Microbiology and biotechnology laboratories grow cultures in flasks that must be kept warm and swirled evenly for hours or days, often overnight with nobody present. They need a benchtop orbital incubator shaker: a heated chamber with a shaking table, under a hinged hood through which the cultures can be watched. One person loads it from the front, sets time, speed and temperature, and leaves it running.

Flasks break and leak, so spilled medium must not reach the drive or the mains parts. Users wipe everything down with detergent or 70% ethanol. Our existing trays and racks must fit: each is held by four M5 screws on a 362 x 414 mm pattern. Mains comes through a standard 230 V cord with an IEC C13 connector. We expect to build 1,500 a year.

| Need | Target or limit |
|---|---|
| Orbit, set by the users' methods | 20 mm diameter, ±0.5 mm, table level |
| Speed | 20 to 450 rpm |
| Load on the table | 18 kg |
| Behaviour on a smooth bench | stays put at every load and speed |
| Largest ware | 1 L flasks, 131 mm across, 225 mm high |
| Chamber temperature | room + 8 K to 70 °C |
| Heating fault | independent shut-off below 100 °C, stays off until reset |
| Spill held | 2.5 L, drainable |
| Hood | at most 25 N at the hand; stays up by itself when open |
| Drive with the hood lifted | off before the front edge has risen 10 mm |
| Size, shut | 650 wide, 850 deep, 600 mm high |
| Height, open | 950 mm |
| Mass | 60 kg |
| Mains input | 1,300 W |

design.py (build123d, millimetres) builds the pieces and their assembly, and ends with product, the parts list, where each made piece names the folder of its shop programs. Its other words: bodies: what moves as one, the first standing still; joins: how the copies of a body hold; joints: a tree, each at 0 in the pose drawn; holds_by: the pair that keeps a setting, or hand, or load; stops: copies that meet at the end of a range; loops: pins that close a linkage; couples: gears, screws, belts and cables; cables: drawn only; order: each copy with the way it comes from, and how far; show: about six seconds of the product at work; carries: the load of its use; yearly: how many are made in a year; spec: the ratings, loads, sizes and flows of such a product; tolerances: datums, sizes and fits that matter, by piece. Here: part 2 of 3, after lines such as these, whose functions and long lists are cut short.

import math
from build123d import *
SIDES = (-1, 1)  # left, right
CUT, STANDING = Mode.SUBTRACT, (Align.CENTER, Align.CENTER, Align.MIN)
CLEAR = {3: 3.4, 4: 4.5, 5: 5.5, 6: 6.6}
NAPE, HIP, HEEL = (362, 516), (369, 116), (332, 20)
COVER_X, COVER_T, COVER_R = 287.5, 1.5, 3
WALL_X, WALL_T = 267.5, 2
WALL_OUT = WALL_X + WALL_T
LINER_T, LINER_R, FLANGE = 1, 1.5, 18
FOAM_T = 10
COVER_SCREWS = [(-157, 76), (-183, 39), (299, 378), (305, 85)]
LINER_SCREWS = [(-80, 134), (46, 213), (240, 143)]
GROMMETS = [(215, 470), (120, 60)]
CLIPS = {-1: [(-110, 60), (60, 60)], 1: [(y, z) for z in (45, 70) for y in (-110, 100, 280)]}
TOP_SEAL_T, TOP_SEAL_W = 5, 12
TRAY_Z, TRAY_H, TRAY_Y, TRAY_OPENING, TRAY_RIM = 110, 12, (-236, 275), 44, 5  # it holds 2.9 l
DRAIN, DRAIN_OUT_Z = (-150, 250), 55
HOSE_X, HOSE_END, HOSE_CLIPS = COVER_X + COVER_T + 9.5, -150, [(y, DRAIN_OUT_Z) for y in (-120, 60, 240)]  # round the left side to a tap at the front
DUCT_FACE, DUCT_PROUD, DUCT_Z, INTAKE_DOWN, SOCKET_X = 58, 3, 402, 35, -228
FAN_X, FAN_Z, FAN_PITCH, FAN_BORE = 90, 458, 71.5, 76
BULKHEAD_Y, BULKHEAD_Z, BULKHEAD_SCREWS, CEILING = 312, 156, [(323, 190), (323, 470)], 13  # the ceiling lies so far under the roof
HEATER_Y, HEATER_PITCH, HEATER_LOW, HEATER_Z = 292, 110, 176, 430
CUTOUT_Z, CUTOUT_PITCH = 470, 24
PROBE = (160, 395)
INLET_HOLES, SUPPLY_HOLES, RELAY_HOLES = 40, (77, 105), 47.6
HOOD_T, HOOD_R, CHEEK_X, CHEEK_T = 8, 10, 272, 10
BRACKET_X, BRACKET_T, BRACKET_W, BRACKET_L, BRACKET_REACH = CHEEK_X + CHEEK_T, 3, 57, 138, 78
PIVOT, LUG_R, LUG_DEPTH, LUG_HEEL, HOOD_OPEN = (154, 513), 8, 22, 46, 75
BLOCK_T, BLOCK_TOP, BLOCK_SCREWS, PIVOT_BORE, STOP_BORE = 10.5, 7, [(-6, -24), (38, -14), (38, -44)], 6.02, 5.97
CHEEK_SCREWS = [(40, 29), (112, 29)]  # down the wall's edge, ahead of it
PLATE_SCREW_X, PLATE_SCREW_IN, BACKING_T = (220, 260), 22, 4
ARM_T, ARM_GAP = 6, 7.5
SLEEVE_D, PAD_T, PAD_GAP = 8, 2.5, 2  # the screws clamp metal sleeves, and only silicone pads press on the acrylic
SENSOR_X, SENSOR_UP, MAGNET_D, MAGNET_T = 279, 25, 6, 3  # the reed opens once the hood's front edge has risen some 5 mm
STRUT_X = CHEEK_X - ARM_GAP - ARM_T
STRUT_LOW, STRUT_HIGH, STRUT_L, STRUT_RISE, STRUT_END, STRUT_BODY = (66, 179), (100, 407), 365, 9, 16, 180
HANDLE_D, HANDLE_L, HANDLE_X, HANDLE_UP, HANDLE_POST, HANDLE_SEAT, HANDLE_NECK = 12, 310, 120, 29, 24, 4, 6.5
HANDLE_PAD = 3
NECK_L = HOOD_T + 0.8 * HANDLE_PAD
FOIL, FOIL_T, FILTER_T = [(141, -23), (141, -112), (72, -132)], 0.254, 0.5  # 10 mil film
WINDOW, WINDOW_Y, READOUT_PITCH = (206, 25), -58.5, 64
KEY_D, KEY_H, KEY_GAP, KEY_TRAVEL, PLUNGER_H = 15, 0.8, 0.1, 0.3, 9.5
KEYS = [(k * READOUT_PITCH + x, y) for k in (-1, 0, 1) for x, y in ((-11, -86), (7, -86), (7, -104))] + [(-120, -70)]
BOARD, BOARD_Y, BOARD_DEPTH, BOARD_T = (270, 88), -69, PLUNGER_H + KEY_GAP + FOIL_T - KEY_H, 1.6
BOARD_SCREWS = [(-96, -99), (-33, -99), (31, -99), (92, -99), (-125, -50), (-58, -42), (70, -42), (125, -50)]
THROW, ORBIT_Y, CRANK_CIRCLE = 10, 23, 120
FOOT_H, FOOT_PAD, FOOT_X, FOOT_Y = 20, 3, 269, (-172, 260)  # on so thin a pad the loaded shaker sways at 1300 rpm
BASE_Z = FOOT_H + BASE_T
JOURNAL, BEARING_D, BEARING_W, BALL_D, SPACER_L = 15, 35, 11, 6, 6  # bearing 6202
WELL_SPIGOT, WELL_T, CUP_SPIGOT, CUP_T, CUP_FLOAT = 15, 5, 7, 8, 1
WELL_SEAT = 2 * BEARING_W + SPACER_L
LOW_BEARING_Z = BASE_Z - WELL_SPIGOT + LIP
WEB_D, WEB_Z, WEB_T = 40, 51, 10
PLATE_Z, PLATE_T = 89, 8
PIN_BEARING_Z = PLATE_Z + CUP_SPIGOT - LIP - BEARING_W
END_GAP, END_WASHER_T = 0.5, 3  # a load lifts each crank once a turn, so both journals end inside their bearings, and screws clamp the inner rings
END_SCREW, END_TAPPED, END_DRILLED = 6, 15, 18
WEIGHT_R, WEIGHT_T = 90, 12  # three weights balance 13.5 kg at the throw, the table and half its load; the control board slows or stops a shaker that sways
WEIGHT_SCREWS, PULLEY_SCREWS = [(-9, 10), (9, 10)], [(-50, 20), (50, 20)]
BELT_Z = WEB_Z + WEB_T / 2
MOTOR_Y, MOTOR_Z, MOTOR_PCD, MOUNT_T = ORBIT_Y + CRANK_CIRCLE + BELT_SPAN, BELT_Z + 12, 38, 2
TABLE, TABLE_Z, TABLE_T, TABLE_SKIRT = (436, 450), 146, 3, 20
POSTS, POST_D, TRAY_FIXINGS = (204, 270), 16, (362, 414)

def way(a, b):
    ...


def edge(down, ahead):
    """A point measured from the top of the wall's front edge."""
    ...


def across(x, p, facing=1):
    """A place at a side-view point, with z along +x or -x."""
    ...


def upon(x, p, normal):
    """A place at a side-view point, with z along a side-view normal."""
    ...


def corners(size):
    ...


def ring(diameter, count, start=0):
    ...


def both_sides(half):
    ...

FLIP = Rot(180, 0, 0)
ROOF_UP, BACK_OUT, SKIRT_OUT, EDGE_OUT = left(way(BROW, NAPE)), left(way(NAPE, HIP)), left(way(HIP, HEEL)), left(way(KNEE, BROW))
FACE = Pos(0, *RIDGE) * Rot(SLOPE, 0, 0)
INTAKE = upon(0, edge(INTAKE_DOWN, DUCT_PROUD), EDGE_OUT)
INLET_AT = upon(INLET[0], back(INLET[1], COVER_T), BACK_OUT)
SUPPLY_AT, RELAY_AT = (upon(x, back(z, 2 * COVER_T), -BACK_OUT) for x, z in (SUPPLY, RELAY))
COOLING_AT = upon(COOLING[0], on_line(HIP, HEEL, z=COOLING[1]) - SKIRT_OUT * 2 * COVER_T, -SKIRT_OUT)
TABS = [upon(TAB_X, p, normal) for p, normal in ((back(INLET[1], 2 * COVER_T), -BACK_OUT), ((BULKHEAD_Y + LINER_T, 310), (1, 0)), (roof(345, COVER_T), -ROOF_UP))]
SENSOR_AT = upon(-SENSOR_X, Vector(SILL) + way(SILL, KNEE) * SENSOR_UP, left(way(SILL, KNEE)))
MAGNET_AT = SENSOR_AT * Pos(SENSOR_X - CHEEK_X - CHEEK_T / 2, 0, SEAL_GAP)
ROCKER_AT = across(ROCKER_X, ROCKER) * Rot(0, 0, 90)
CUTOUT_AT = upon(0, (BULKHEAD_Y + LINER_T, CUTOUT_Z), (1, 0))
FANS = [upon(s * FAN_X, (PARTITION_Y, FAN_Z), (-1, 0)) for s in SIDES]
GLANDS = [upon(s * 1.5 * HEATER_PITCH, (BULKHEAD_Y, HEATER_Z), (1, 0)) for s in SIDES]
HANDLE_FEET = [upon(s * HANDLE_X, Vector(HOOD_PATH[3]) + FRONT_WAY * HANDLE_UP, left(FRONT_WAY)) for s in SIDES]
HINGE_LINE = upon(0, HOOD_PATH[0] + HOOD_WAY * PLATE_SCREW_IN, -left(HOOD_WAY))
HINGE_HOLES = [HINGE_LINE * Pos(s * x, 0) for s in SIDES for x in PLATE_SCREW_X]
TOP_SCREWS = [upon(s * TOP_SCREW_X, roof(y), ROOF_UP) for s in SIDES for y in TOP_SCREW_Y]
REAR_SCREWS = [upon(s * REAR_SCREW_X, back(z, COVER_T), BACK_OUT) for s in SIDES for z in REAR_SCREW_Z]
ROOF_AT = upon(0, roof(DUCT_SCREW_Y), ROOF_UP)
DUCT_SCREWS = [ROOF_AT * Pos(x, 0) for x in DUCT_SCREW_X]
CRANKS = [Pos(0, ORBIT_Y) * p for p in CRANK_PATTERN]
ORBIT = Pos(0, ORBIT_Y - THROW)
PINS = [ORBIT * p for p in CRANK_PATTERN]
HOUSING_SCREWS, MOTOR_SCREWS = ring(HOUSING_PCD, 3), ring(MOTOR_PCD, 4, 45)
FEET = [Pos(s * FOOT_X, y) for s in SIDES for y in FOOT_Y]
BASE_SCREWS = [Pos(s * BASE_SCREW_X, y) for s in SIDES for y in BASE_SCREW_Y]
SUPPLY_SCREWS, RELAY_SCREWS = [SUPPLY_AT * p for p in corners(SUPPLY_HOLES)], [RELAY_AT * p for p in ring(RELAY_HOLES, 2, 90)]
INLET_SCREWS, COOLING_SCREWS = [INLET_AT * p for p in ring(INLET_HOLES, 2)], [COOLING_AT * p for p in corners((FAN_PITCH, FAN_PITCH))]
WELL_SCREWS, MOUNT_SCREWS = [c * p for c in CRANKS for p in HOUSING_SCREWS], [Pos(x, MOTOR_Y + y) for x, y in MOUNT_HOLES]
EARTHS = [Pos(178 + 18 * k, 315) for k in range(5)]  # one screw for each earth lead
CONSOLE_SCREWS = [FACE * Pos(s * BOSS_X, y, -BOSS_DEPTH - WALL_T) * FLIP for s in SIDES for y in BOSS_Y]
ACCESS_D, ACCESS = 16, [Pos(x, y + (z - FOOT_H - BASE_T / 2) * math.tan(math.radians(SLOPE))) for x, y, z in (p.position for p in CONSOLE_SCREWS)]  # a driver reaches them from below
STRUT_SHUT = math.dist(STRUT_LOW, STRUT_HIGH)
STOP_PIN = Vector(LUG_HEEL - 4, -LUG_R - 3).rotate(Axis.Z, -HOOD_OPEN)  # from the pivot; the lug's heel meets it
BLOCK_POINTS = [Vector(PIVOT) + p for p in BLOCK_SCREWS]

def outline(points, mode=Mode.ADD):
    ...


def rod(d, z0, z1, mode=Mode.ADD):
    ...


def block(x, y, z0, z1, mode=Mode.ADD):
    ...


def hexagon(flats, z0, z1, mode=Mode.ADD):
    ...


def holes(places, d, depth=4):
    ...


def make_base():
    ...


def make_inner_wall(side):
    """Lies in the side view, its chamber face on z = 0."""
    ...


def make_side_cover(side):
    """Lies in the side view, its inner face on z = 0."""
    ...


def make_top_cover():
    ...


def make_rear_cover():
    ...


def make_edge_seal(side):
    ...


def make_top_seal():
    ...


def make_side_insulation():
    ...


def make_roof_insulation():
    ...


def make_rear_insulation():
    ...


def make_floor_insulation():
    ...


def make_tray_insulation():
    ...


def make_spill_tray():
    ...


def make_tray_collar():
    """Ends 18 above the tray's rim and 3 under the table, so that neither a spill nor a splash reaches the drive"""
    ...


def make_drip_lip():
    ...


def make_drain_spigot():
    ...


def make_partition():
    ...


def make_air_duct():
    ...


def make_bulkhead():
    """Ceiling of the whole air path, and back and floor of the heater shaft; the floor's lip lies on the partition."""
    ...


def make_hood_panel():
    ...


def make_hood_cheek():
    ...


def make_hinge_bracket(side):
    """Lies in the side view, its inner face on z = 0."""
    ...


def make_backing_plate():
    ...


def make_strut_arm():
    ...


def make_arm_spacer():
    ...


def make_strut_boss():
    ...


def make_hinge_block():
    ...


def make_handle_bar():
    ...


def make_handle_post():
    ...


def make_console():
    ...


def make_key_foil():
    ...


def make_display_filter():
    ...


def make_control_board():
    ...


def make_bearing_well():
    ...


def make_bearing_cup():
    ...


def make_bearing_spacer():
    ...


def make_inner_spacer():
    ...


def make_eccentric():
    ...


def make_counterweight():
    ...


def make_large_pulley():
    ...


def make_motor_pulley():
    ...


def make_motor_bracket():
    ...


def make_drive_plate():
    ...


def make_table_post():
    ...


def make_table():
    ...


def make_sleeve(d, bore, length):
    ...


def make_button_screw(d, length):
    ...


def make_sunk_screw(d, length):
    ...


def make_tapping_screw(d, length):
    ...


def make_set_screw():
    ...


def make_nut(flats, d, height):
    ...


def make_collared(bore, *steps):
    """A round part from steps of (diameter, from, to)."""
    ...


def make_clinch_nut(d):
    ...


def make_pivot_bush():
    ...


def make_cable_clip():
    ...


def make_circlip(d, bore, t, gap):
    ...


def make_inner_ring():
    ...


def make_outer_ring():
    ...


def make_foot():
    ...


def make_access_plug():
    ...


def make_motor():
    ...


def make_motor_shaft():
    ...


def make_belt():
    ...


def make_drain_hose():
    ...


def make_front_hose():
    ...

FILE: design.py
def make_drain_tap():
    with BuildPart() as tap:  # shut, with its lever across the hose
        rod(8.8, -14, 40)
        rod(13, 0, 26)
        rod(6, -14, 8, CUT)
        rod(6, 18, 40, CUT)
        with Locations((-9.5, 0)):
            block(8, 20, 11, 15)
    return tap.part


def make_heater():
    """A looped tubular element; its glands seat on the bulkhead."""
    r, legs = HEATER_PITCH / 2, [k * HEATER_PITCH for k in (-1.5, -0.5, 0.5, 1.5)]
    low, high = HEATER_LOW + r, HEATER_Z - 15 - r
    with BuildPart() as heater:
        with BuildLine() as path:
            for outer, inner in (legs[:2], legs[:1:-1]):
                FilletPolyline((outer, BULKHEAD_Y + 18, HEATER_Z), (outer, HEATER_Y, HEATER_Z), (outer, HEATER_Y, low), radius=14)
                ThreePointArc((outer, HEATER_Y, low), ((outer + inner) / 2, HEATER_Y, HEATER_LOW), (inner, HEATER_Y, low))
                Line((inner, HEATER_Y, low), (inner, HEATER_Y, high))
            ThreePointArc((legs[1], HEATER_Y, high), (0, HEATER_Y, high + r), (legs[2], HEATER_Y, high))
        with BuildSketch(Plane(GLANDS[0]).offset(18)):
            Circle(4.25)
        sweep(path=path.wire())
        with Locations(*GLANDS):
            hexagon(19, -5, 0)
            rod(14, 0, 15)
            block(6.3, 0.8, 18, 27)
    return heater.part


def make_fan_frame():
    with BuildPart() as frame:
        with BuildSketch():
            RectangleRounded(80, 80, 4)
            Circle(FAN_BORE / 2, mode=CUT)
        extrude(amount=25)
        block(78, 4, 0, 3)
        block(4, 78, 0, 3)
        rod(34, 0, 3)
        rod(8, 3, 18)
        holes(corners((FAN_PITCH, FAN_PITCH)), CLEAR[4], 25)
    return frame.part


def make_fan_rotor():
    with BuildPart() as rotor:
        rod(34, 4, 24)
        with Locations(*(p * Pos(0, 0, 14) * Rot(45, 0, 0) for p in ring(51, 7))):
            Box(22, 18, 1.2)
        rod(8.1, 4, 18, CUT)
    return rotor.part


def make_cutout():
    with BuildPart() as cutout:
        with BuildSketch():
            SlotOverall(32, 8)
            Circle(10.1)
        extrude(amount=0.7)
        rod(15, 0, 11)
        rod(4, 11, 16)  # reset button
        with Locations(*ring(12, 2)):
            block(0.8, 6.3, 11, 20)
        holes(ring(CUTOUT_PITCH, 2), CLEAR[3])
    return cutout.part


def make_probe_socket():
    with BuildPart() as socket:
        rod(20, 0, 2)
        rod(16, -14, 0)
        rod(14, -1, 2, CUT)
        holes([Pos(0, 0), *ring(8, 6)], 1.5, 6)
    return socket.part


def make_supply():
    with BuildPart() as supply:
        block(97, 129, 0, 1.5)
        with Locations((0, 8.5)):
            block(97, 112, 0, 30)
        with Locations((0, -56)):
            block(97, 17, 0, 17)
            with GridLocations(9.5, 0, 7, 1):
                rod(6.5, 17, 19.5)  # terminals
        holes(corners(SUPPLY_HOLES), 3, 3)
    return supply.part


def make_relay():
    with BuildPart() as relay:
        block(45, 60, 0, 14)
        block(44, 36, 14, 23)
        with Locations(*corners((25.4, 48.6))):
            rod(8, 14, 17.8)  # terminals
        with Locations((0, -25), (0, 25)):
            block(10, 13, 3, 23, CUT)
        holes(ring(RELAY_HOLES, 2, 90), CLEAR[4])
    return relay.part


def snap_wedges(half, panel):
    """The two catches that spring out behind a panel."""
    with BuildPart() as wedges:
        with BuildSketch(Plane.XZ):
            outline([(half - 0.5, -panel), (half + 0.6, -panel), (half - 0.5, -panel - 7)])
            mirror(about=Plane.YZ)
        extrude(amount=4, both=True)
    return wedges.part


def make_inlet():
    with BuildPart() as inlet:  # IEC 60320 C14
        with BuildSketch():
            Rectangle(31, 36)
            SlotCenterToCenter(INLET_HOLES, 10)
        extrude(amount=3)
        block(27.1, 31.6, -24, 0)
        with Locations(*lifted(ring(INLET_HOLES, 2), 3)):
            CounterSinkHole(CLEAR[3] / 2, 3.4, 3, 90)
        with BuildSketch(Plane.XY.offset(3)):
            outline(both_sides([(12.3, -3.3), (12.3, 8.3), (7.3, 13.3)]))
        extrude(amount=-16.5, mode=CUT)
        with Locations((-7, 3), (7, 3), (0, 7)):
            block(2, 4, -14, 1.5)
            block(0.8, 6.3, -32, -24)
        with Locations((-7, 3), (7, 3)):
            block(2, 4, -1.5, 1.5, CUT)  # the earth pin makes first
        with Locations((0, -10.2)):
            block(24, 8, 2.5, 3, CUT)  # fuse drawer
    return inlet.part


def make_earth_tab():
    with BuildPart() as tab:
        rod(8, 0, 1)
        block(6.3, 0.8, 1, 12)
    return tab.part


def make_switch_housing():
    with BuildPart() as housing:
        block(31, 25, 0, 2.2)
        block(28.2, 21.7, -17, 0)
        add(snap_wedges(28.5 / 2, 1.8))
        block(26.2, 20.3, -5.6, 3, CUT)
        with Locations((5, 0)), GridLocations(10, 11, 2, 2):
            block(0.8, 6.3, -26, -17)
        holes([Pos(0, 0, 1.1) * Rot(90, 0, 0)], 1.3, 10.6)
    return housing.part


def make_rocker():
    with BuildPart() as rocker:
        with BuildSketch(Plane.XZ):
            Circle(12.8)
            outline([(0, 3), *both_sides([(13, 4.8), (13, -2)])], Mode.INTERSECT)
        extrude(amount=10, both=True)
        Cylinder(0.6, 21.1, rotation=(90, 0, 0))
    return rocker.part


def make_key_switch():
    with BuildPart() as switch:
        block(6, 6, 0, 3.5)
        rod(3.6, 2 - KEY_TRAVEL, 3.5, CUT)
    return switch.part


def make_ball_stud():
    with BuildPart() as stud:
        hexagon(8, 0, 3.15)
        rod(6, -ARM_T, 0)
        rod(4.3, 0, STRUT_RISE)
        with Locations((0, 0, STRUT_RISE)):
            Sphere(4)
    return stud.part


def strut_end(*steps, bore=()):
    """A ball socket at the origin, with round steps along x."""
    with BuildPart() as end:
        rod(13, -2.4, 5.6)
        fillet(end.edges().sort_by(Axis.Z)[-1], 1.2)
        with Locations(Rot(0, 90, 0)):
            for step in ((8, 5, STRUT_END), *steps):
                rod(*step)
            for step in bore:
                rod(*step, CUT)
        Sphere(4.05, mode=CUT)
    return end.part


def make_gas_tube():
    mouth = STRUT_END + STRUT_BODY
    return strut_end((15, STRUT_END, mouth), bore=[(6.1, mouth - 12, mouth), (12, STRUT_END + 6, mouth - 12)])


def make_gas_rod():
    piston = STRUT_L - STRUT_END - STRUT_BODY + 12  # meets the rod's guide at full extension
    return strut_end((6, STRUT_END, piston), (11.9, piston, piston + 6))


def strut_place(side, ball, toward):
    along = way(ball, toward)
    return Plane((side * (STRUT_X - STRUT_RISE), *ball), (0, along.X, along.Y), (-side, 0, 0)).location


def lifted(places, z):
    return [p * Pos(0, 0, z) for p in places]


def slab(x, t):
    """Left and right places of a flat piece that lies in the side view from x to x + t."""
    return [across(-x - t, (0, 0)), across(x, (0, 0))]


def pairs(x, points, facing=1):
    """Left and right places at side-view points; z faces outward (1) or inward (-1)."""
    return [across(s * x, p, s * facing) for s in SIDES for p in points]


BEARINGS = lifted(CRANKS, LOW_BEARING_Z) + lifted(CRANKS, LOW_BEARING_Z + BEARING_W + SPACER_L) + lifted(PINS, PIN_BEARING_Z)
CRANK_ENDS = [p * FLIP for p in lifted(CRANKS, LOW_BEARING_Z)] + lifted(PINS, PIN_BEARING_Z + BEARING_W)
CHEEK_POINTS = [edge(*p) for p in CHEEK_SCREWS]
KEY_PLACES = [FACE * Pos(x, y, -BOARD_DEPTH) for x, y in KEYS]
BOARD_AT = FACE * Pos(0, 0, -BOARD_DEPTH - BOARD_T)
FAN_CORNERS = [f * p for f in FANS for p in corners((FAN_PITCH, FAN_PITCH))]
MOTOR_AT = Pos(0, MOTOR_Y, MOTOR_Z)
HANDLE_AT = HANDLE_FEET[0] * Pos(HANDLE_X, 0, HANDLE_POST + HANDLE_SEAT) * FLIP

if __name__ == "__main__":
    m3x4, m3x6, m4x8, m4x30, m4x40, m5x12, m5x20 = (make_button_screw(*s) for s in ((3, 4), (3, 6), (4, 8), (4, 30), (4, 40), (5, 12), (5, 20)))
    assembly = Compound(children=[
        Pos(0, 0, FOOT_H) * make_base(),  # Base-1
        *(lifted(ACCESS, FOOT_H) * make_access_plug()),  # Access plug
        *(FEET * make_foot()),  # Foot
        *(FEET * make_collared(0, (39, 0, FOOT_PAD))),  # Foot pad
        *(lifted(FEET, FOOT_H) * make_collared(0, (38, -2, 0), (8, 0, 10))),  # Foot stud
        *(lifted(CRANKS, BASE_Z - WELL_SPIGOT) * make_bearing_well()),  # Bearing well
        *(lifted(WELL_SCREWS, BASE_Z + WELL_T) * m5x12),  # Well screw
        *(BEARINGS * make_outer_ring()),  # Bearing outer ring
        *(BEARINGS * make_inner_ring()),  # Bearing inner ring
        *(lifted(CRANKS, LOW_BEARING_Z + BEARING_W) * make_bearing_spacer()),  # Bearing spacer
        *(lifted(CRANKS, LOW_BEARING_Z + BEARING_W) * make_inner_spacer()),  # Inner spacer
        *((lifted(CRANKS, LOW_BEARING_Z + WELL_SEAT) + lifted(PINS, PIN_BEARING_Z - 1.5)) * make_circlip(37, 30.2, 1.5, 6.8)),  # Bore circlip
        *(CRANK_ENDS * make_sleeve(20, 6.4, END_WASHER_T)),  # End washer
        *(lifted(CRANK_ENDS, END_WASHER_T) * make_button_screw(END_SCREW, 16)),  # End screw
        *(CRANKS * make_eccentric()),  # Eccentric
        *(lifted(CRANKS, WEB_Z + WEB_T) * make_counterweight()),  # Counterweight
        *([c * Pos(p) for c in lifted(CRANKS, WEB_Z + WEB_T + WEIGHT_T) for p in WEIGHT_SCREWS] * m5x20),  # Weight screw
        CRANKS[0] * Pos(0, 0, BELT_Z) * make_large_pulley(),  # Large pulley-1
        *([CRANKS[0] * Pos(*p, WEB_Z + WEB_T + WEIGHT_T) for p in PULLEY_SCREWS] * m5x20),  # Pulley screw
        CRANKS[0] * Pos(0, 0, BELT_Z) * make_belt(),  # Belt-1
        Pos(0, MOTOR_Y, BASE_Z) * make_motor_bracket(),  # Motor bracket-1
        *(lifted(MOUNT_SCREWS, BASE_Z + MOUNT_T) * make_sleeve(10, 5.3, 1)),  # Bracket washer
        *(lifted(MOUNT_SCREWS, BASE_Z + MOUNT_T + 1) * m5x12),  # Bracket screw
        MOTOR_AT * make_motor(),  # Motor-1
        MOTOR_AT * make_motor_shaft(),  # Motor shaft-1
        *([MOTOR_AT * p * FLIP for p in lifted(MOTOR_SCREWS, -MOUNT_T)] * m4x8),  # Motor screw
        Pos(0, MOTOR_Y, BELT_Z) * make_motor_pulley(),  # Motor pulley-1
        across(9.5, (MOTOR_Y, BELT_Z - WEB_T)) * make_set_screw(),  # Set screw-1
        ORBIT * Pos(0, 0, PLATE_Z) * make_drive_plate(),  # Drive plate-1
        *([p * FLIP for p in lifted(PINS, PLATE_Z + CUP_SPIGOT)] * make_bearing_cup()),  # Bearing cup
        *([c * p for c in lifted(PINS, PLATE_Z + PLATE_T) for p in HOUSING_SCREWS] * make_button_screw(5, 16)),  # Cup screw
        *([ORBIT * p for p in lifted(corners(POSTS), PLATE_Z + PLATE_T)] * make_table_post()),  # Table post
        *([ORBIT * p * FLIP for p in lifted(corners(POSTS), PLATE_Z)] * make_button_screw(6, 20)),  # Post screw
        ORBIT * Pos(0, 0, TABLE_Z) * make_table(),  # Table-1
        *([ORBIT * p for p in lifted(corners(POSTS), TABLE_Z)] * make_sunk_screw(4, 12)),  # Table screw
        *([ORBIT * p * FLIP for p in lifted(corners(TRAY_FIXINGS), TABLE_Z - TABLE_T)] * make_clinch_nut(5)),  # Tray nut
        *(lifted(EARTHS, BASE_Z) * make_sleeve(9, 4.3, 0.8)),  # Earth terminal
        *(lifted(EARTHS, BASE_Z + 0.8) * make_sleeve(7.6, 4.1, 0.9)),  # Lock washer
        *(lifted(EARTHS, BASE_Z + 1.7) * m4x8),  # Earth screw
        across(-WALL_X, (0, 0)) * make_inner_wall(-1),  # Left wall-1
        across(WALL_X, (0, 0)) * make_inner_wall(1),  # Right wall-1
        *([p * FLIP for p in lifted(BASE_SCREWS, FOOT_H)] * m5x12),  # Base screw
        *(pairs(WALL_X, COVER_SCREWS) * make_sleeve(7.1, 5, COVER_X - WALL_X)),  # Cover standoff
        *(pairs(WALL_X, [STRUT_LOW], -1) * make_strut_boss()),  # Strut boss
        *(lifted(BASE_SCREWS, BASE_Z + WALL_T) * make_clinch_nut(5)),  # Floor nut
        *([p * FLIP for p in lifted(TOP_SCREWS, -COVER_T - WALL_T)] * make_clinch_nut(4)),  # Top nut
        *([p * FLIP for p in lifted(REAR_SCREWS, -COVER_T - WALL_T)] * make_clinch_nut(4)),  # Rear nut
        *(pairs(WALL_OUT, BULKHEAD_SCREWS) * make_clinch_nut(4)),  # Bulkhead nut
        *(([across(s * WALL_X, p, -s) for s in SIDES for p in CLIPS[s]] + [across(-COVER_X - COVER_T, p, -1) for p in HOSE_CLIPS]) * make_cable_clip()),  # Cable clip
        *([across(-WALL_OUT, p) for p in GROMMETS] * make_collared(12, (21, -2, 0), (16, 0, 2), (17.2, 2, 4))),  # Grommet
        Pos(0, 0, TRAY_Z) * make_spill_tray(),  # Spill tray-1
        *([Pos(0, ORBIT_Y, TRAY_Z + LINER_T + TRAY_RIM) * p for p in corners(POSTS)] * make_tray_collar()),  # Tray collar
        Pos(0, 0, TRAY_Z) * make_tray_insulation(),  # Tray insulation-1
        Location() * make_drip_lip(),  # Drip lip-1
        Pos(*DRAIN, TRAY_Z) * make_drain_spigot(),  # Drain spigot-1
        Location() * make_drain_hose(),  # Drain hose-1
        Pos(*DRAIN, TRAY_Z - 13) * make_sleeve(13.4, 12, 6),  # Hose clip-1
        upon(DRAIN[0], (HIP[0], DRAIN_OUT_Z), (1, 0)) * make_collared(6, (8.8, -14, 16), (12, 0, 2)),  # Hose connector-1
        Location() * make_front_hose(),  # Front hose-1
        upon(-HOSE_X, (HOSE_END, DRAIN_OUT_Z), (-1, 0)) * make_drain_tap(),  # Drain tap-1
        Location() * make_partition(),  # Partition-1
        Location() * make_air_duct(),  # Air duct-1
        *(DUCT_SCREWS * m4x8),  # Duct screw
        upon(0, edge(TOP_SEAL_W, DUCT_PROUD), EDGE_OUT) * make_top_seal(),  # Top seal-1
        INTAKE * Pos(SOCKET_X, 0) * make_probe_socket(),  # Probe socket-1
        INTAKE * Pos(SOCKET_X, 0, -LINER_T - 3) * make_nut(19, 16, 3),  # Socket nut-1
        across(-WALL_X, PROBE) * make_collared(0, (8, -8, 0), (16, 0, 10), (4, 10, 30)),  # Temperature sensor-1
        SENSOR_AT * make_collared(0, (8, -16, 0)),  # Hood sensor-1
        *([across(-WALL_OUT, PROBE, -1), SENSOR_AT * Pos(0, 0, -WALL_T) * FLIP * Rot(0, 0, 30)] * make_nut(13, 8, 3)),  # Sensor nut
        *(FANS * make_fan_frame()),  # Fan frame
        *(FANS * make_fan_rotor()),  # Fan rotor
        *([p * FLIP for p in lifted(FAN_CORNERS, -LINER_T)] * m4x30),  # Fan screw
        *(lifted(FAN_CORNERS, 25) * make_nut(7, 4, 3.2)),  # Fan nut
        Location() * make_bulkhead(),  # Bulkhead-1
        *(lifted(DUCT_SCREWS, -CEILING) * make_sleeve(7.1, 4, CEILING - LINER_T)),  # Ceiling standoff
        *(pairs(WALL_X - LINER_T, BULKHEAD_SCREWS, -1) * m4x8),  # Bulkhead screw
        Location() * make_heater(),  # Heater-1
        *(lifted(GLANDS, LINER_T) * make_nut(21, 14, 7)),  # Gland nut
        CUTOUT_AT * make_cutout(),  # Thermal cut-out-1
        *([CUTOUT_AT * p * FLIP for p in lifted(ring(CUTOUT_PITCH, 2), -LINER_T)] * make_clinch_nut(3)),  # Clinch nut
        *([CUTOUT_AT * p for p in lifted(ring(CUTOUT_PITCH, 2), 0.7)] * m3x6),  # Cut-out screw
        upon(0, (BULKHEAD_Y + LINER_T, 0), (-1, 0)) * make_rear_insulation(),  # Rear insulation-1
        Pos(0, 0, BULKHEAD_Z - LINER_T) * make_floor_insulation(),  # Floor insulation-1
        ROOF_AT * Pos(0, 0, LINER_T - CEILING) * make_roof_insulation(),  # Roof insulation-1
        FACE * make_console(),  # Console-1
        *(CONSOLE_SCREWS * make_tapping_screw(4.2, 13)),  # Console screw
        FACE * Pos(0, 0, -FOIL_T) * make_key_foil(),  # Key foil-1
        FACE * Pos(0, WINDOW_Y, -FOIL_T - FILTER_T) * make_display_filter(),  # Display filter-1
        BOARD_AT * make_control_board(),  # Control board-1
        *([BOARD_AT * Pos(p) * FLIP for p in BOARD_SCREWS] * make_tapping_screw(2.9, 8)),  # Board screw
        *(KEY_PLACES * make_key_switch()),  # Key switch
        *(KEY_PLACES * make_collared(0, (3.5, 2, PLUNGER_H))),  # Key plunger
        ROCKER_AT * make_switch_housing(),  # Mains switch-1
        ROCKER_AT * Pos(0, 0, 1.1) * Rot(0, 8, 0) * make_rocker(),  # Rocker-1
        Location() * make_hood_panel(),  # Hood panel-1
        *(slab(CHEEK_X, CHEEK_T) * make_hood_cheek()),  # Hood cheek
        across(-BRACKET_X, (0, 0)) * make_hinge_bracket(-1),  # Left hinge bracket-1
        across(BRACKET_X, (0, 0)) * make_hinge_bracket(1),  # Right hinge bracket-1
        *([HINGE_LINE * Pos(s * sum(PLATE_SCREW_X) / 2, 0, -HOOD_T - PAD_GAP) for s in SIDES] * make_backing_plate()),  # Backing plate
        *(lifted(HINGE_HOLES, -HOOD_T - PAD_GAP) * make_sleeve(SLEEVE_D, 4.3, HOOD_T + PAD_GAP)),  # Hinge sleeve
        *((lifted(HINGE_HOLES, -HOOD_T - PAD_GAP) + pairs(CHEEK_X - PAD_GAP, CHEEK_POINTS)) * make_sleeve(14, SLEEVE_D, PAD_T)),  # Hood pad
        *(lifted(HINGE_HOLES, BRACKET_T) * make_sunk_screw(4, 20)),  # Hinge screw
        *(slab(STRUT_X, ARM_T) * make_strut_arm()),  # Strut arm
        MAGNET_AT * make_collared(0, (MAGNET_D, 0, MAGNET_T)),  # Magnet-1
        *(pairs(STRUT_X + ARM_T, CHEEK_POINTS) * make_arm_spacer()),  # Arm spacer
        *(pairs(BRACKET_X + BRACKET_T, CHEEK_POINTS) * make_sunk_screw(4, 25)),  # Cheek screw
        *(pairs(BRACKET_X, [PIVOT], -1) * make_pivot_bush()),  # Pivot bush
        *([p * Pos(PIVOT) for p in slab(WALL_OUT, BLOCK_T)] * make_hinge_block()),  # Hinge block
        *(pairs(WALL_X, BLOCK_POINTS, -1) * m5x12),  # Block screw
        *(pairs(WALL_OUT, [PIVOT]) * make_collared(0, (6, 0, 18))),  # Pivot pin
        *([Pos(s * (WALL_OUT + BLOCK_T / 2), PIVOT[0], PIVOT[1] + 9) for s in SIDES] * make_set_screw()),  # Pin screw
        *(pairs(WALL_OUT, [STOP_PIN + PIVOT]) * make_collared(0, (6, 0, 16))),  # Stop pin
        HANDLE_AT * make_handle_bar(),  # Handle bar-1
        *(HANDLE_FEET * make_handle_post()),  # Handle post
        *(lifted(HANDLE_FEET, -NECK_L) * make_sleeve(12, HANDLE_NECK, HANDLE_PAD)),  # Handle pad
        *(lifted(HANDLE_FEET, -NECK_L - 1) * make_sleeve(12, 4.3, 1)),  # Handle washer
        *([p * FLIP for p in lifted(HANDLE_FEET, -NECK_L - 1)] * m4x40),  # Handle screw
        *(pairs(STRUT_X, [STRUT_HIGH], -1) * make_ball_stud()),  # Upper ball stud
        *(pairs(STRUT_X, [STRUT_LOW], -1) * make_ball_stud()),  # Lower ball stud
        *([strut_place(s, STRUT_HIGH, STRUT_LOW) for s in SIDES] * make_gas_tube()),  # Gas spring tube
        *([strut_place(s, STRUT_LOW, STRUT_HIGH) for s in SIDES] * make_gas_rod()),  # Gas spring rod
        Location() * make_edge_seal(-1),  # Left seal-1
        Location() * make_edge_seal(1),  # Right seal-1
        across(-COVER_X, (0, 0)) * make_side_cover(-1),  # Left cover-1
        across(COVER_X, (0, 0)) * make_side_cover(1),  # Right cover-1
        *(slab(COVER_X - FOAM_T, FOAM_T) * make_side_insulation()),  # Side insulation
        *(pairs(WALL_OUT, LINER_SCREWS) * make_sleeve(8, 4, COVER_X - WALL_OUT)),  # Weld stud
        *(pairs(WALL_X, LINER_SCREWS, -1) * m4x8),  # Liner screw
        *(pairs(COVER_X + COVER_T, COVER_SCREWS) * m5x12),  # Cover screw
        Location() * make_rear_cover(),  # Rear cover-1
        *(REAR_SCREWS * m4x8),  # Rear screw
        INLET_AT * make_inlet(),  # Mains inlet-1
        *(lifted(INLET_SCREWS, 3) * make_sunk_screw(3, 10)),  # Inlet screw
        *([p * FLIP for p in lifted(INLET_SCREWS, -COVER_T)] * make_nut(5.5, 3, 2.4)),  # Inlet nut
        SUPPLY_AT * make_supply(),  # Power supply-1
        *(lifted(SUPPLY_SCREWS, -COVER_T - 0.8) * make_sleeve(9, 3.2, 0.8)),  # Supply washer
        *([p * FLIP for p in lifted(SUPPLY_SCREWS, -COVER_T - 0.8)] * m3x4),  # Supply screw
        RELAY_AT * make_relay(),  # Solid state relay-1
        *([p * FLIP for p in lifted(RELAY_SCREWS, -COVER_T)] * make_clinch_nut(4)),  # Relay nut
        *(lifted(RELAY_SCREWS, 3) * m4x8),  # Relay screw
        COOLING_AT * make_fan_frame(),  # Cooling fan frame-1
        COOLING_AT * make_fan_rotor(),  # Cooling fan rotor-1
        *([p * FLIP for p in lifted(COOLING_SCREWS, -COVER_T)] * m4x30),  # Cooling fan screw
        *(lifted(COOLING_SCREWS, 25) * make_nut(7, 4, 3.2)),  # Cooling fan nut
        *(TABS * make_earth_tab()),  # Earth tab
        Location() * make_top_cover(),  # Top cover-1
        *(TOP_SCREWS * m4x8),  # Top screw
    ])


def made(name, material, finish, **more):
    return {name: {"folder": name.lower().replace(" ", "_"), "material": material, "finish": finish, **more}}


def unit(name, material, finish, grams, *threads, **more):
    return {"bought": name, "material": material, "finish": finish, "grams": grams, **({"threads": list(threads)} if threads else {}), **more}


def at(place, x=0, y=0, z=0):
    return [round(v, 3) for v in (place * Pos(x, y, z)).position]


def axis(place, sign=1):
    return [round(sign * v, 6) for v in Plane(place).z_dir]


def thread(male, d, pitch, z0, z1, place=Location()):
    return {"male": male, "d": d, "pitch": pitch, "from": at(place, z=z0), "to": at(place, z=z1)}


def copies(name, count, first=1):
    return [f"{name}-{k}" for k in range(first, first + count)]


def put(names, source=None, travel=40, **more):
    return {"put": [names] if isinstance(names, str) else names, **({"from": source, "travel": travel} if source else {}), **more}


def group(name, *steps):
    return {"group": name, "steps": list(steps)}


def each_side(name, count, facing=1, travel=30):
    return [put(copies(name, count, 1 + k * count), [s * facing, 0, 0], travel) for k, s in enumerate(SIDES)]


def bearing(k):
    return [f"Bearing outer ring-{k}", f"Bearing inner ring-{k}"]


def act(name, joint, grip, where, by, curve):
    return {"act": name, "joint": joint, "from": curve[0][0], "to": curve[-1][0], "grip": grip, "at": where, "hold": "Base-1", "by": by, "curve": curve, "source": "worked"}


def lead(d, colour, *points):
    return {"d": d, "finish": f"{colour} silicone", "through": [["frame", list(p)] for p in points]}


UP, DOWN, FRONT, REAR, LEFT, RIGHT = [0, 0, 1], [0, 0, -1], [0, -1, 0], [0, 1, 0], [-1, 0, 0], [1, 0, 0]
HANDS = ((1, "Left", -1), (2, "Right", 1))
STAINLESS, ALUMINIUM, GREY = "stainless steel 304", "aluminium 6061-T6", "#d0d1da paint"
GAS_SPRING = "gas spring 6/15, stroke 150, length 365, 90 N, ball sockets, seals for 100 C"
MOTOR = "brushless DC motor 57 mm with built-in driver and encoder, 24 V 82 W, 0.1 Nm at 2500 rpm, regulated from 30 to 3000 rpm"
FAN = "all-metal axial fan 80 x 80 x 25, 24 V 3 W, 64 m3/h, for air to 105 C"
COOLING_FAN = "axial fan 80 x 80 x 25, 24 V 2 W, 64 m3/h"
BEARING = "deep groove ball bearing 6202-2RS C3, 15 x 35 x 11"
MAINS_SWITCH = "snap-in mains rocker switch 31 x 25, 2-pole, 250 V 16 A, 5 N, front sealed to IP65, gasket in its flange"
KEY_SWITCH = "SMD tactile switch 6 x 6, 9.5 high, 1.6 N"
FOOT = "rigid equipment foot 40 x 20 with a 3 mm rubber pad, stud M8 x 10"
HOOD = ["Hood panel-1", "Left hinge bracket-1", "Right hinge bracket-1", "Handle bar-1", "Magnet-1", *copies("Hood pad", 8),
        *(c for name in ("Hinge sleeve", "Hinge screw", "Arm spacer", "Cheek screw") for c in copies(name, 4)),
        *(c for name in ("Hood cheek", "Backing plate", "Strut arm", "Pivot bush", "Handle post", "Handle pad", "Handle washer", "Handle screw", "Upper ball stud") for c in copies(name, 2))]
LOCKED = {  # screws in metal come with a locking patch
    "ISO7380 M3x6": ["Cut-out screw"], "ISO7380 M3x4": ["Supply screw"], "ISO10642 M3x10": ["Inlet screw"], "ISO7380 M4x30": ["Fan screw", "Cooling fan screw"], "ISO7380 M6x20": ["Post screw"],
    "ISO7380 M4x8": ["Motor screw", "Relay screw", "Duct screw", "Bulkhead screw", "Liner screw", "Rear screw", "Top screw"], "ISO4026 M4x6": ["Set screw", "Pin screw"],
    "ISO7380 M5x12": ["Well screw", "Bracket screw", "Block screw", "Base screw", "Cover screw"], "ISO7380 M5x16": ["Cup screw"], "ISO7380 M5x20": ["Weight screw", "Pulley screw"],
    "ISO7380 M6x16": ["End screw"]}
STANDARD = {
    **{f"{size} thread lock": names for size, names in LOCKED.items()},
    "ISO7380 M4x40 nylon patch": ["Handle screw"], "ISO10642 M4x20 nylon patch": ["Hinge screw"], "ISO10642 M4x25 nylon patch": ["Cheek screw"],  # adhesive would craze the acrylic
    "ISO7380 M4x8": ["Earth screw"], "TAPPING 4.2x13": ["Console screw"], "TAPPING 2.9x8": ["Board screw"], "ISO4035 M14x1.5": ["Gland nut"], "ISO4032 M4": ["Fan nut", "Cooling fan nut"],
    "ISO10642 M4x12 nylon patch": ["Table screw"], "ISO4032 M3": ["Inlet nut"], "ISO7089 M5": ["Bracket washer"], "STANDOFF M4x12": ["Ceiling standoff"],
    "CLINCH M3": ["Clinch nut"], "CLINCH M4": ["Top nut", "Rear nut", "Bulkhead nut", "Relay nut"], "CLINCH M5": ["Floor nut", "Tray nut"], "STANDOFF M5x20": ["Cover standoff"],
    "ISO2338 6x18": ["Pivot pin"],  # h8, to turn in the bush
    "MAGNET 6x3": ["Magnet"]}  # a grade for 150 C
WALL_NUTS = {"Cover standoff": 4, "Floor nut": 3, "Top nut": 2, "Rear nut": 2, "Bulkhead nut": 2}  # in each wall
WALL_CLIPS = {-1: copies("Cable clip", len(CLIPS[-1])), 1: copies("Cable clip", len(CLIPS[1]), len(CLIPS[-1]) + 1)}
OUTER_CLIPS = copies("Cable clip", len(HOSE_CLIPS), len(CLIPS[-1]) + len(CLIPS[1]) + 1)  # on the left cover, for the drain's outer hose

# Harness: plugs along the back of the control board, and the runs that the leads follow
PLUGS, PLUG_Y = {"probe": -112, "sensor": -94, "hood": -74, "fan 1": -54, "fan 2": -36, "motor": 62, "relay": 84, "supply": 108}, -33
MAINS_RUN = [*((258, y + d, z) for y, z in CLIPS[1][:2:-1] for d in (15, 0, -15)), (255, -215, 70)]
MAINS_RISER = [(240, 318, 100), (170, 334, 132), (140, 336, 152)]
LOW_RUN = [(200, -230, 45), *((258, y + d, z) for y, z in CLIPS[1][:3] for d in (-15, 0, 15)), (240, 300, 60), (225, 295, 100)]
LOW_RISER = [(170, 296, 126), (100, 305, 130)]
WALL_RUN = [(-200, -230, 60), *((-258, *p) for p in CLIPS[-1]), (-250, 105, 60), (-262, *GROMMETS[1]), (-274, *GROMMETS[1]), (-274, 125, 90), (-274, 135, 340)]
DUCT_RUN = [*WALL_RUN, (-274, 205, 445), (-274, *GROMMETS[0]), (-260, *GROMMETS[0])]


def plug(name, pin=0):
    return [at(BOARD_AT, PLUGS[name] + pin, PLUG_Y, z) for z in (0, -30)]


def supply_terminal(k):
    """From left to right: +24 V twice, 0 V twice, earth, neutral, live."""
    return [at(SUPPLY_AT, 9.5 * (k - 3), y, z) for y, z in ((-70, 27), (-56, 19.5))]


def relay_terminal(k):
    """Control below (0, 2), mains above (1, 3)."""
    return [at(RELAY_AT * corners((25.4, pitch))[k], z=z) for pitch, z in ((76, 26), (48.6, 17.8))]


def earth(k):
    return [at(EARTHS[k], 0, y, BASE_Z + z) for y, z in ((4.5, 1), (12, 15), (28, 80))]


product = {
    "name": "Benchtop orbital incubator shaker",
    "yearly": 1500,
    "pieces": {
        **made("Base", ALUMINIUM, "aluminium"), **made("Drive plate", ALUMINIUM, "aluminium"),
        **made("Bearing well", ALUMINIUM, "aluminium"), **made("Bearing cup", ALUMINIUM, "aluminium"), **made("Bearing spacer", ALUMINIUM, "aluminium"), **made("Inner spacer", ALUMINIUM, "aluminium"),
        **made("Large pulley", ALUMINIUM, "aluminium"), **made("Motor pulley", ALUMINIUM, "aluminium"), **made("Hinge block", ALUMINIUM, "aluminium"),
        **made("Eccentric", "steel C45", "blackened steel"), **made("Counterweight", "mild steel S235", "zinc steel"),
        **made("Motor bracket", "galvanised steel DX51D", "zinc steel"), **made("Table", "aluminium 5052-H32", "aluminium"),
        **{k: v for name in ("Table post", "Left wall", "Right wall", "Spill tray", "Tray collar", "Drain spigot", "Partition", "Air duct", "Bulkhead",
                             "Left hinge bracket", "Right hinge bracket", "Backing plate", "Strut arm", "Strut boss", "Arm spacer", "Handle bar", "Handle post")
           for k, v in made(name, STAINLESS, "stainless steel").items()},
        **made("Left cover", "steel DC01", GREY), **made("Right cover", "steel DC01", GREY), **made("Top cover", "steel DC01", GREY), **made("Rear cover", "steel DC01", GREY),
        **made("Left seal", "foam", "black foam"), **made("Right seal", "foam", "black foam"), **made("Top seal", "foam", "black foam"),
        **made("Side insulation", "foam", "grey foam"), **made("Tray insulation", "foam", "grey foam"), **made("Drip lip", "rubber EPDM", "light grey rubber"),
        **{k: v for name in ("Roof insulation", "Rear insulation", "Floor insulation") for k, v in made(name, "ceramic fibre board", "white felt").items()},
        **made("Hood panel", "acrylic", "clear"), **made("Hood cheek", "acrylic", "clear"),
        **made("Console", "ABS V0", "#4a72b8 plastic"), **made("Key foil", "PET", "#5a80c2 plastic", flexible=True),
        **made("Display filter", "PC", "#4a0a0a clear plastic"), **made("Control board", "FR4", "black"),
        **{name: {"bought": size, "finish": "stainless steel"} for size, names in STANDARD.items() for name in names},
        "Foot": unit(FOOT, "PA6-GF30", "dark grey plastic", 26), "Foot pad": unit(FOOT, "rubber", "dark grey rubber", 4),
        "Foot stud": unit(FOOT, "zinc steel", "zinc steel", 21, thread(True, 8, 1.25, 0, 10)),
        "Bearing outer ring": unit(BEARING, "bearing steel 100Cr6", "ground steel", 31), "Bearing inner ring": unit(BEARING, "bearing steel 100Cr6", "ground steel", 14),
        "Bore circlip": unit("bore circlip DIN 472 35 x 1.5, groove 37 x 1.6", "spring steel", "blackened steel", 3.3, flexible=True),
        "End washer": unit("thick washer 6.4 x 20 x 3, hardened", "steel C45, 300 HV", "blackened steel", 6.6),
        "Belt": unit("round drive belt 4 mm, weldable cord, cut 660 long", "rubber PU", "green", 10),
        "Motor": unit(MOTOR, "aluminium", "black paint", 650, *(thread(False, 4, 0.7, 0, 8, p) for p in MOTOR_SCREWS)),
        "Motor shaft": unit(MOTOR, "steel", "steel", 26),
        "Power supply": unit("enclosed power supply with line filter, 230 V to 24 V 108 W", "aluminium", "aluminium", 340,
                             *(thread(False, 3, 0.5, 0, 2, p) for p in corners(SUPPLY_HOLES))),  # its screws may enter 2, and enter 1.7
        "Supply washer": unit("large washer ISO 7093 M3, 9 x 0.8, stainless", "stainless steel", "stainless steel", 0.35),
        "Solid state relay": unit("zero-crossing solid state relay 230 V 10 A, DC control", "white plastic, potted", "white plastic", 103),
        "Weld stud": unit("tapped weld stud ISO 13918 IT, 8 x 18, M4", "mild steel S235", "steel", 5, thread(False, 4, 0.7, 0, 18)),
        "Earth terminal": unit("earth ring terminal M4", "tinned copper", "tin", 0.4),
        "Earth tab": unit("weld-on earth tab 6.3 x 0.8", STAINLESS, "stainless steel", 0.8),
        "Cable clip": unit("push-in cable clip, bore 14, for a 5 mm hole", "pa66", "white plastic", 0.9, flexible=True),
        "Handle pad": unit("silicone washer 6.5 x 12 x 3", "silicone", "white rubber", 0.3),
        "Hood pad": unit("silicone washer 8 x 14 x 2.5", "silicone", "white rubber", 0.3),
        "Hinge sleeve": unit("aluminium round spacer M4 x 10, plain, outside 8", "aluminium", "aluminium", 0.97),
        "Access plug": unit("ribbed push-in plug for a 16 mm hole", "LDPE", "black plastic", 0.9, flexible=True),
        "Stop pin": unit("hardened dowel pin 6 m6 x 16, steel, ISO 8734", "hardened steel, 60 HRC", "ground steel", 3.55),
        "Lock washer": unit("spring lock washer M4, DIN 127 B, 4.1 x 7.6 x 0.9", "spring steel", "zinc steel", 0.2),
        "Handle washer": unit("large washer ISO 7093 M4, 12 x 1, stainless", "stainless steel", "stainless steel", 0.8),
        "Sensor nut": unit("lock nut M8 x 0.75, thin", "brass", "nickel", 2.4, thread(False, 8, 0.75, 0, 3)),
        "Grommet": unit("silicone snap grommet for a 16 mm hole, bore 12", "silicone", "black rubber", 0.9, flexible=True),
        "Drain hose": unit("silicone hose 8 x 12", "silicone", "white rubber", 12, tube=12),
        "Hose clip": unit("ear hose clip 13.3, stainless", "stainless steel", "stainless steel", 1.3),
        "Hose connector": unit("straight barbed hose connector for 8 mm bore", "PP", "white plastic", 1),
        "Front hose": unit("silicone hose 8 x 12, 735 long", "silicone", "white rubber", 56, tube=12),
        "Drain tap": unit("inline hose tap with lever, barbed for 8 mm bore", "PP", "white plastic", 4),
        "Probe socket": unit("round 7-pole panel socket M16 for a Pt1000 probe", "brass", "nickel", 12, thread(True, 16, 1, 0, -14)),
        "Socket nut": unit("panel nut M16 x 1", "brass", "nickel", 3, thread(False, 16, 1, 0, 3)),
        "Temperature sensor": unit("screw-in air temperature sensor Pt1000, M8 x 0.75", "PPS", "black plastic", 8, thread(True, 8, 0.75, 0, -8)),

        "Hood sensor": unit("threaded reed sensor M8 x 0.75, 16 long, closes within 8 mm of its magnet, to 105 C", "stainless steel", "stainless steel", 6, thread(True, 8, 0.75, 0, -16)),
        "Fan frame": unit(FAN, "aluminium", "black paint", 120),
        "Fan rotor": unit(FAN, "aluminium", "black paint", 50),
        "Cooling fan frame": unit(COOLING_FAN, "PBT-GF30 V0", "black plastic", 50), "Cooling fan rotor": unit(COOLING_FAN, "PBT-GF30 V0", "black plastic", 30),
        "Heater": unit("tubular heating element 230 V 1000 W with thermal fuse, moving air, looped, M14", "stainless steel 321", "blackened steel", 440,
                       *(thread(True, 14, 1.5, 0, 15, p) for p in GLANDS)),
        # It feels the air that the fans bring from the chamber, and the element's plume if they stop; it stays open until it is reset
        "Thermal cut-out": unit("bimetal disc cut-out with manual reset, 90 C, opens when hot, 10 A", "phenolic", "black plastic", 7),
        "Mains inlet": unit("IEC appliance inlet C14, 10 A, with fuse 5 x 20 T6.3 A, screwed, 6.3 mm tabs", "pa6", "black plastic", 18),
        "Mains switch": unit(MAINS_SWITCH, "pa66", "black plastic", 10.9), "Rocker": unit(MAINS_SWITCH, "pa66", "black plastic", 3.6),
        "Key switch": unit(KEY_SWITCH, "pa66", "black plastic", 0.3), "Key plunger": unit(KEY_SWITCH, "pa66", "black plastic", 0.1),
        "Pivot bush": unit("flanged composite bush 6 x 8 x 4, flange 12", "mild steel strip with sintered bronze and PTFE lining", "tin-plated steel", 1.13),
        "Upper ball stud": unit("ball stud 8 mm, M6 x 6, thread lock", "stainless steel", "stainless steel", 5, thread(True, 6, 1, 0, -ARM_T)),
        "Lower ball stud": unit("ball stud 8 mm, M6 x 6, thread lock", "stainless steel", "stainless steel", 5, thread(True, 6, 1, 0, -ARM_T)),
        "Gas spring tube": unit(GAS_SPRING, "mild steel S235", "black paint", 90), "Gas spring rod": unit(GAS_SPRING, "steel C35", "blackened steel", 47),
    },
    "bodies": {
        "frame": ["Base-1"],
        **{f"crank {k}": [f"Eccentric-{k}", f"Inner spacer-{k}", f"Counterweight-{k}", *copies("Weight screw", 2, 2 * k - 1), *(f"End {name}-{k + n}" for name in ("washer", "screw") for n in (0, 3)),
                          *(f"Bearing inner ring-{k + n}" for n in (0, 3, 6)), *(["Large pulley-1", *copies("Pulley screw", 2)] if k == 1 else [])] for k in (1, 2, 3)},
        "table": ["Table-1", "Drive plate-1", *copies("Bearing cup", 3), *copies("Cup screw", 9), *copies("Bearing outer ring", 3, 7), *copies("Bore circlip", 3, 4),
                  *copies("Table post", 4), *copies("Post screw", 4), *copies("Table screw", 4), *copies("Tray nut", 4)],
        "rotor": ["Motor shaft-1", "Motor pulley-1", "Set screw-1"],
        "hood": HOOD,
        **{f"{body} {k}": [f"{name}-{k}"] for body, name in (("tube", "Gas spring tube"), ("rod", "Gas spring rod"), ("fan", "Fan rotor")) for k in (1, 2)},
        "cooling fan": ["Cooling fan rotor-1"],
        "rocker": ["Rocker-1"],
        **{f"plunger {k}": [f"Key plunger-{k}"] for k in range(1, len(KEYS) + 1)},
    },
    "joins": [
        *([f"Bearing outer ring-{k + n}", f"Bearing {'cup' if n == 6 else 'well'}-{k}", "press"] for k in (1, 2, 3) for n in (0, 3, 6)),  # with retaining compound, as warmth eases the fit
        *([panel, f"{hand} wall-1", "weld"] for _, hand, _ in HANDS for panel in ("Spill tray-1", "Partition-1", "Air duct-1")),  # spot welds, the seams then sealed with silicone
        *([c, "Spill tray-1", "weld"] for c in ("Drain spigot-1", *copies("Tray collar", 4))),  # TIG, all round
        ["Drain hose-1", "Drain spigot-1", "press"], ["Hose clip-1", "Drain hose-1", "crimp"],  # the hose is stretched on by hand
        ["Hose connector-1", "Drain hose-1", "press"], ["Front hose-1", "Hose connector-1", "press"], ["Drain tap-1", "Front hose-1", "press"],
        *([c, "Left cover-1", "snap"] for c in OUTER_CLIPS),
        # The press clinches these nuts and standoffs: the sheet flows into their undercuts
        *([c, f"{hand} wall-1", "press"] for k, hand, _ in HANDS for name, count in WALL_NUTS.items() for c in copies(name, count, count * (k - 1) + 1)),
        *([c, "Table-1", "press"] for c in copies("Tray nut", 4)), *([c, "Bulkhead-1", "press"] for c in copies("Clinch nut", 2) + copies("Ceiling standoff", 3)),
        *([c, "Rear cover-1", "press"] for c in copies("Relay nut", 2)), *([c, "Base-1", "press"] for c in copies("Access plug", 4)),
        *([c, f"{hand} wall-1", "snap"] for _, hand, s in HANDS for c in WALL_CLIPS[s]),
        *([c, f"{hand} cover-1", "weld"] for k, hand, _ in HANDS for c in copies("Weld stud", 3, 3 * k - 2)),  # stud welds
        *(join for k, hand, _ in HANDS for join in (
            [f"Hood cheek-{k}", "Hood panel-1", "glue"], [f"Pivot bush-{k}", f"{hand} hinge bracket-1", "press"], [f"Strut boss-{k}", f"{hand} wall-1", "weld"],
            [f"Stop pin-{k}", f"Hinge block-{k}", "press"], [f"{hand} seal-1", f"{hand} wall-1", "glue"], [f"Side insulation-{k}", f"{hand} cover-1", "glue"],
            [f"Grommet-{k}", "Left wall-1", "snap"])),
        *([f"{name} insulation-1", "Bulkhead-1", "glue"] for name in ("Roof", "Rear", "Floor")),  # silicate cement
        ["Tray insulation-1", "Spill tray-1", "glue"], ["Drip lip-1", "Spill tray-1", "glue"], ["Top seal-1", "Air duct-1", "glue"], ["Magnet-1", "Hood cheek-1", "glue"],
        ["Key foil-1", "Console-1", "glue"], ["Display filter-1", "Console-1", "glue"],
        ["Mains switch-1", "Console-1", "snap"],
        *([f"Earth tab-{k}", panel, "weld"] for k, panel in enumerate(("Rear cover-1", "Bulkhead-1", "Top cover-1"), 1)),
        *([c, "Control board-1", "solder"] for c in copies("Key switch", len(KEYS))),
    ],
    "joints": [
        {"name": "motor", "type": "hinge", "on": "frame", "moves": "rotor", "at": at(MOTOR_AT), "axis": UP},
        *({"name": f"crank {k}", "type": "hinge", "on": "frame", "moves": f"crank {k}", "at": at(p, z=LOW_BEARING_Z + WELL_SEAT / 2), "axis": UP} for k, p in enumerate(CRANKS, 1)),
        {"name": "table", "type": "hinge", "on": "crank 1", "moves": "table", "at": at(PINS[0], z=PIN_BEARING_Z + BEARING_W / 2), "axis": UP},
        # The hood keeps only its ends: both gas springs hold it open on the stop pins, and below 28 degrees its weight shuts it
        {"name": "hood", "type": "hinge", "on": "frame", "moves": "hood", "at": [0, *PIVOT], "axis": LEFT, "range": [0, HOOD_OPEN], "holds_by": ["Gas spring rod-2", "Gas spring tube-2"]},
        *(joint for k, _, s in HANDS for joint in (
            {"name": f"strut swing {k}", "type": "hinge", "on": "hood", "moves": f"tube {k}", "at": [s * (STRUT_X - STRUT_RISE), *STRUT_HIGH], "axis": RIGHT},  # a ball that swings in one plane
            {"name": f"strut {k}", "type": "slide", "on": f"tube {k}", "moves": f"rod {k}", "at": [s * (STRUT_X - STRUT_RISE), *STRUT_LOW],
             "axis": [0, *list(way(STRUT_HIGH, STRUT_LOW))[:2]], "range": [0, STRUT_L - STRUT_SHUT]})),
        *({"name": f"fan {k}", "type": "hinge", "on": "frame", "moves": f"fan {k}", "at": at(p, z=10), "axis": REAR} for k, p in enumerate(FANS, 1)),
        {"name": "cooling fan", "type": "hinge", "on": "frame", "moves": "cooling fan", "at": at(COOLING_AT, z=10), "axis": axis(COOLING_AT)},
        {"name": "mains switch", "type": "hinge", "on": "frame", "moves": "rocker", "at": at(ROCKER_AT, z=1.1), "axis": FRONT, "range": [-16, 0], "holds_by": ["Rocker-1", "Mains switch-1"]},
        *({"name": f"key {k}", "type": "slide", "on": "frame", "moves": f"plunger {k}", "at": at(p, z=3), "axis": axis(FACE, -1), "range": [0, KEY_TRAVEL]} for k, p in enumerate(KEY_PLACES, 1)),
    ],
    "loops": [
        *({"between": ["table", f"crank {k}"], "at": at(PINS[k - 1], z=PIN_BEARING_Z + BEARING_W / 2), "axis": UP} for k in (2, 3)),
        *({"between": [f"rod {k}", "frame"], "type": "ball", "at": [s * (STRUT_X - STRUT_RISE), *STRUT_LOW], "axis": RIGHT} for k, _, s in HANDS),
    ],
    "couples": [{"follows": "crank 1", "drive": "motor", "between": ["Large pulley-1", "Motor pulley-1"], "belt": "Belt-1"}],
    "stops": [{"joint": "hood", "at": 0, "between": ["Hood cheek-2", "Right seal-1"]}, {"joint": "hood", "at": HOOD_OPEN, "between": ["Right hinge bracket-1", "Stop pin-2"]}],
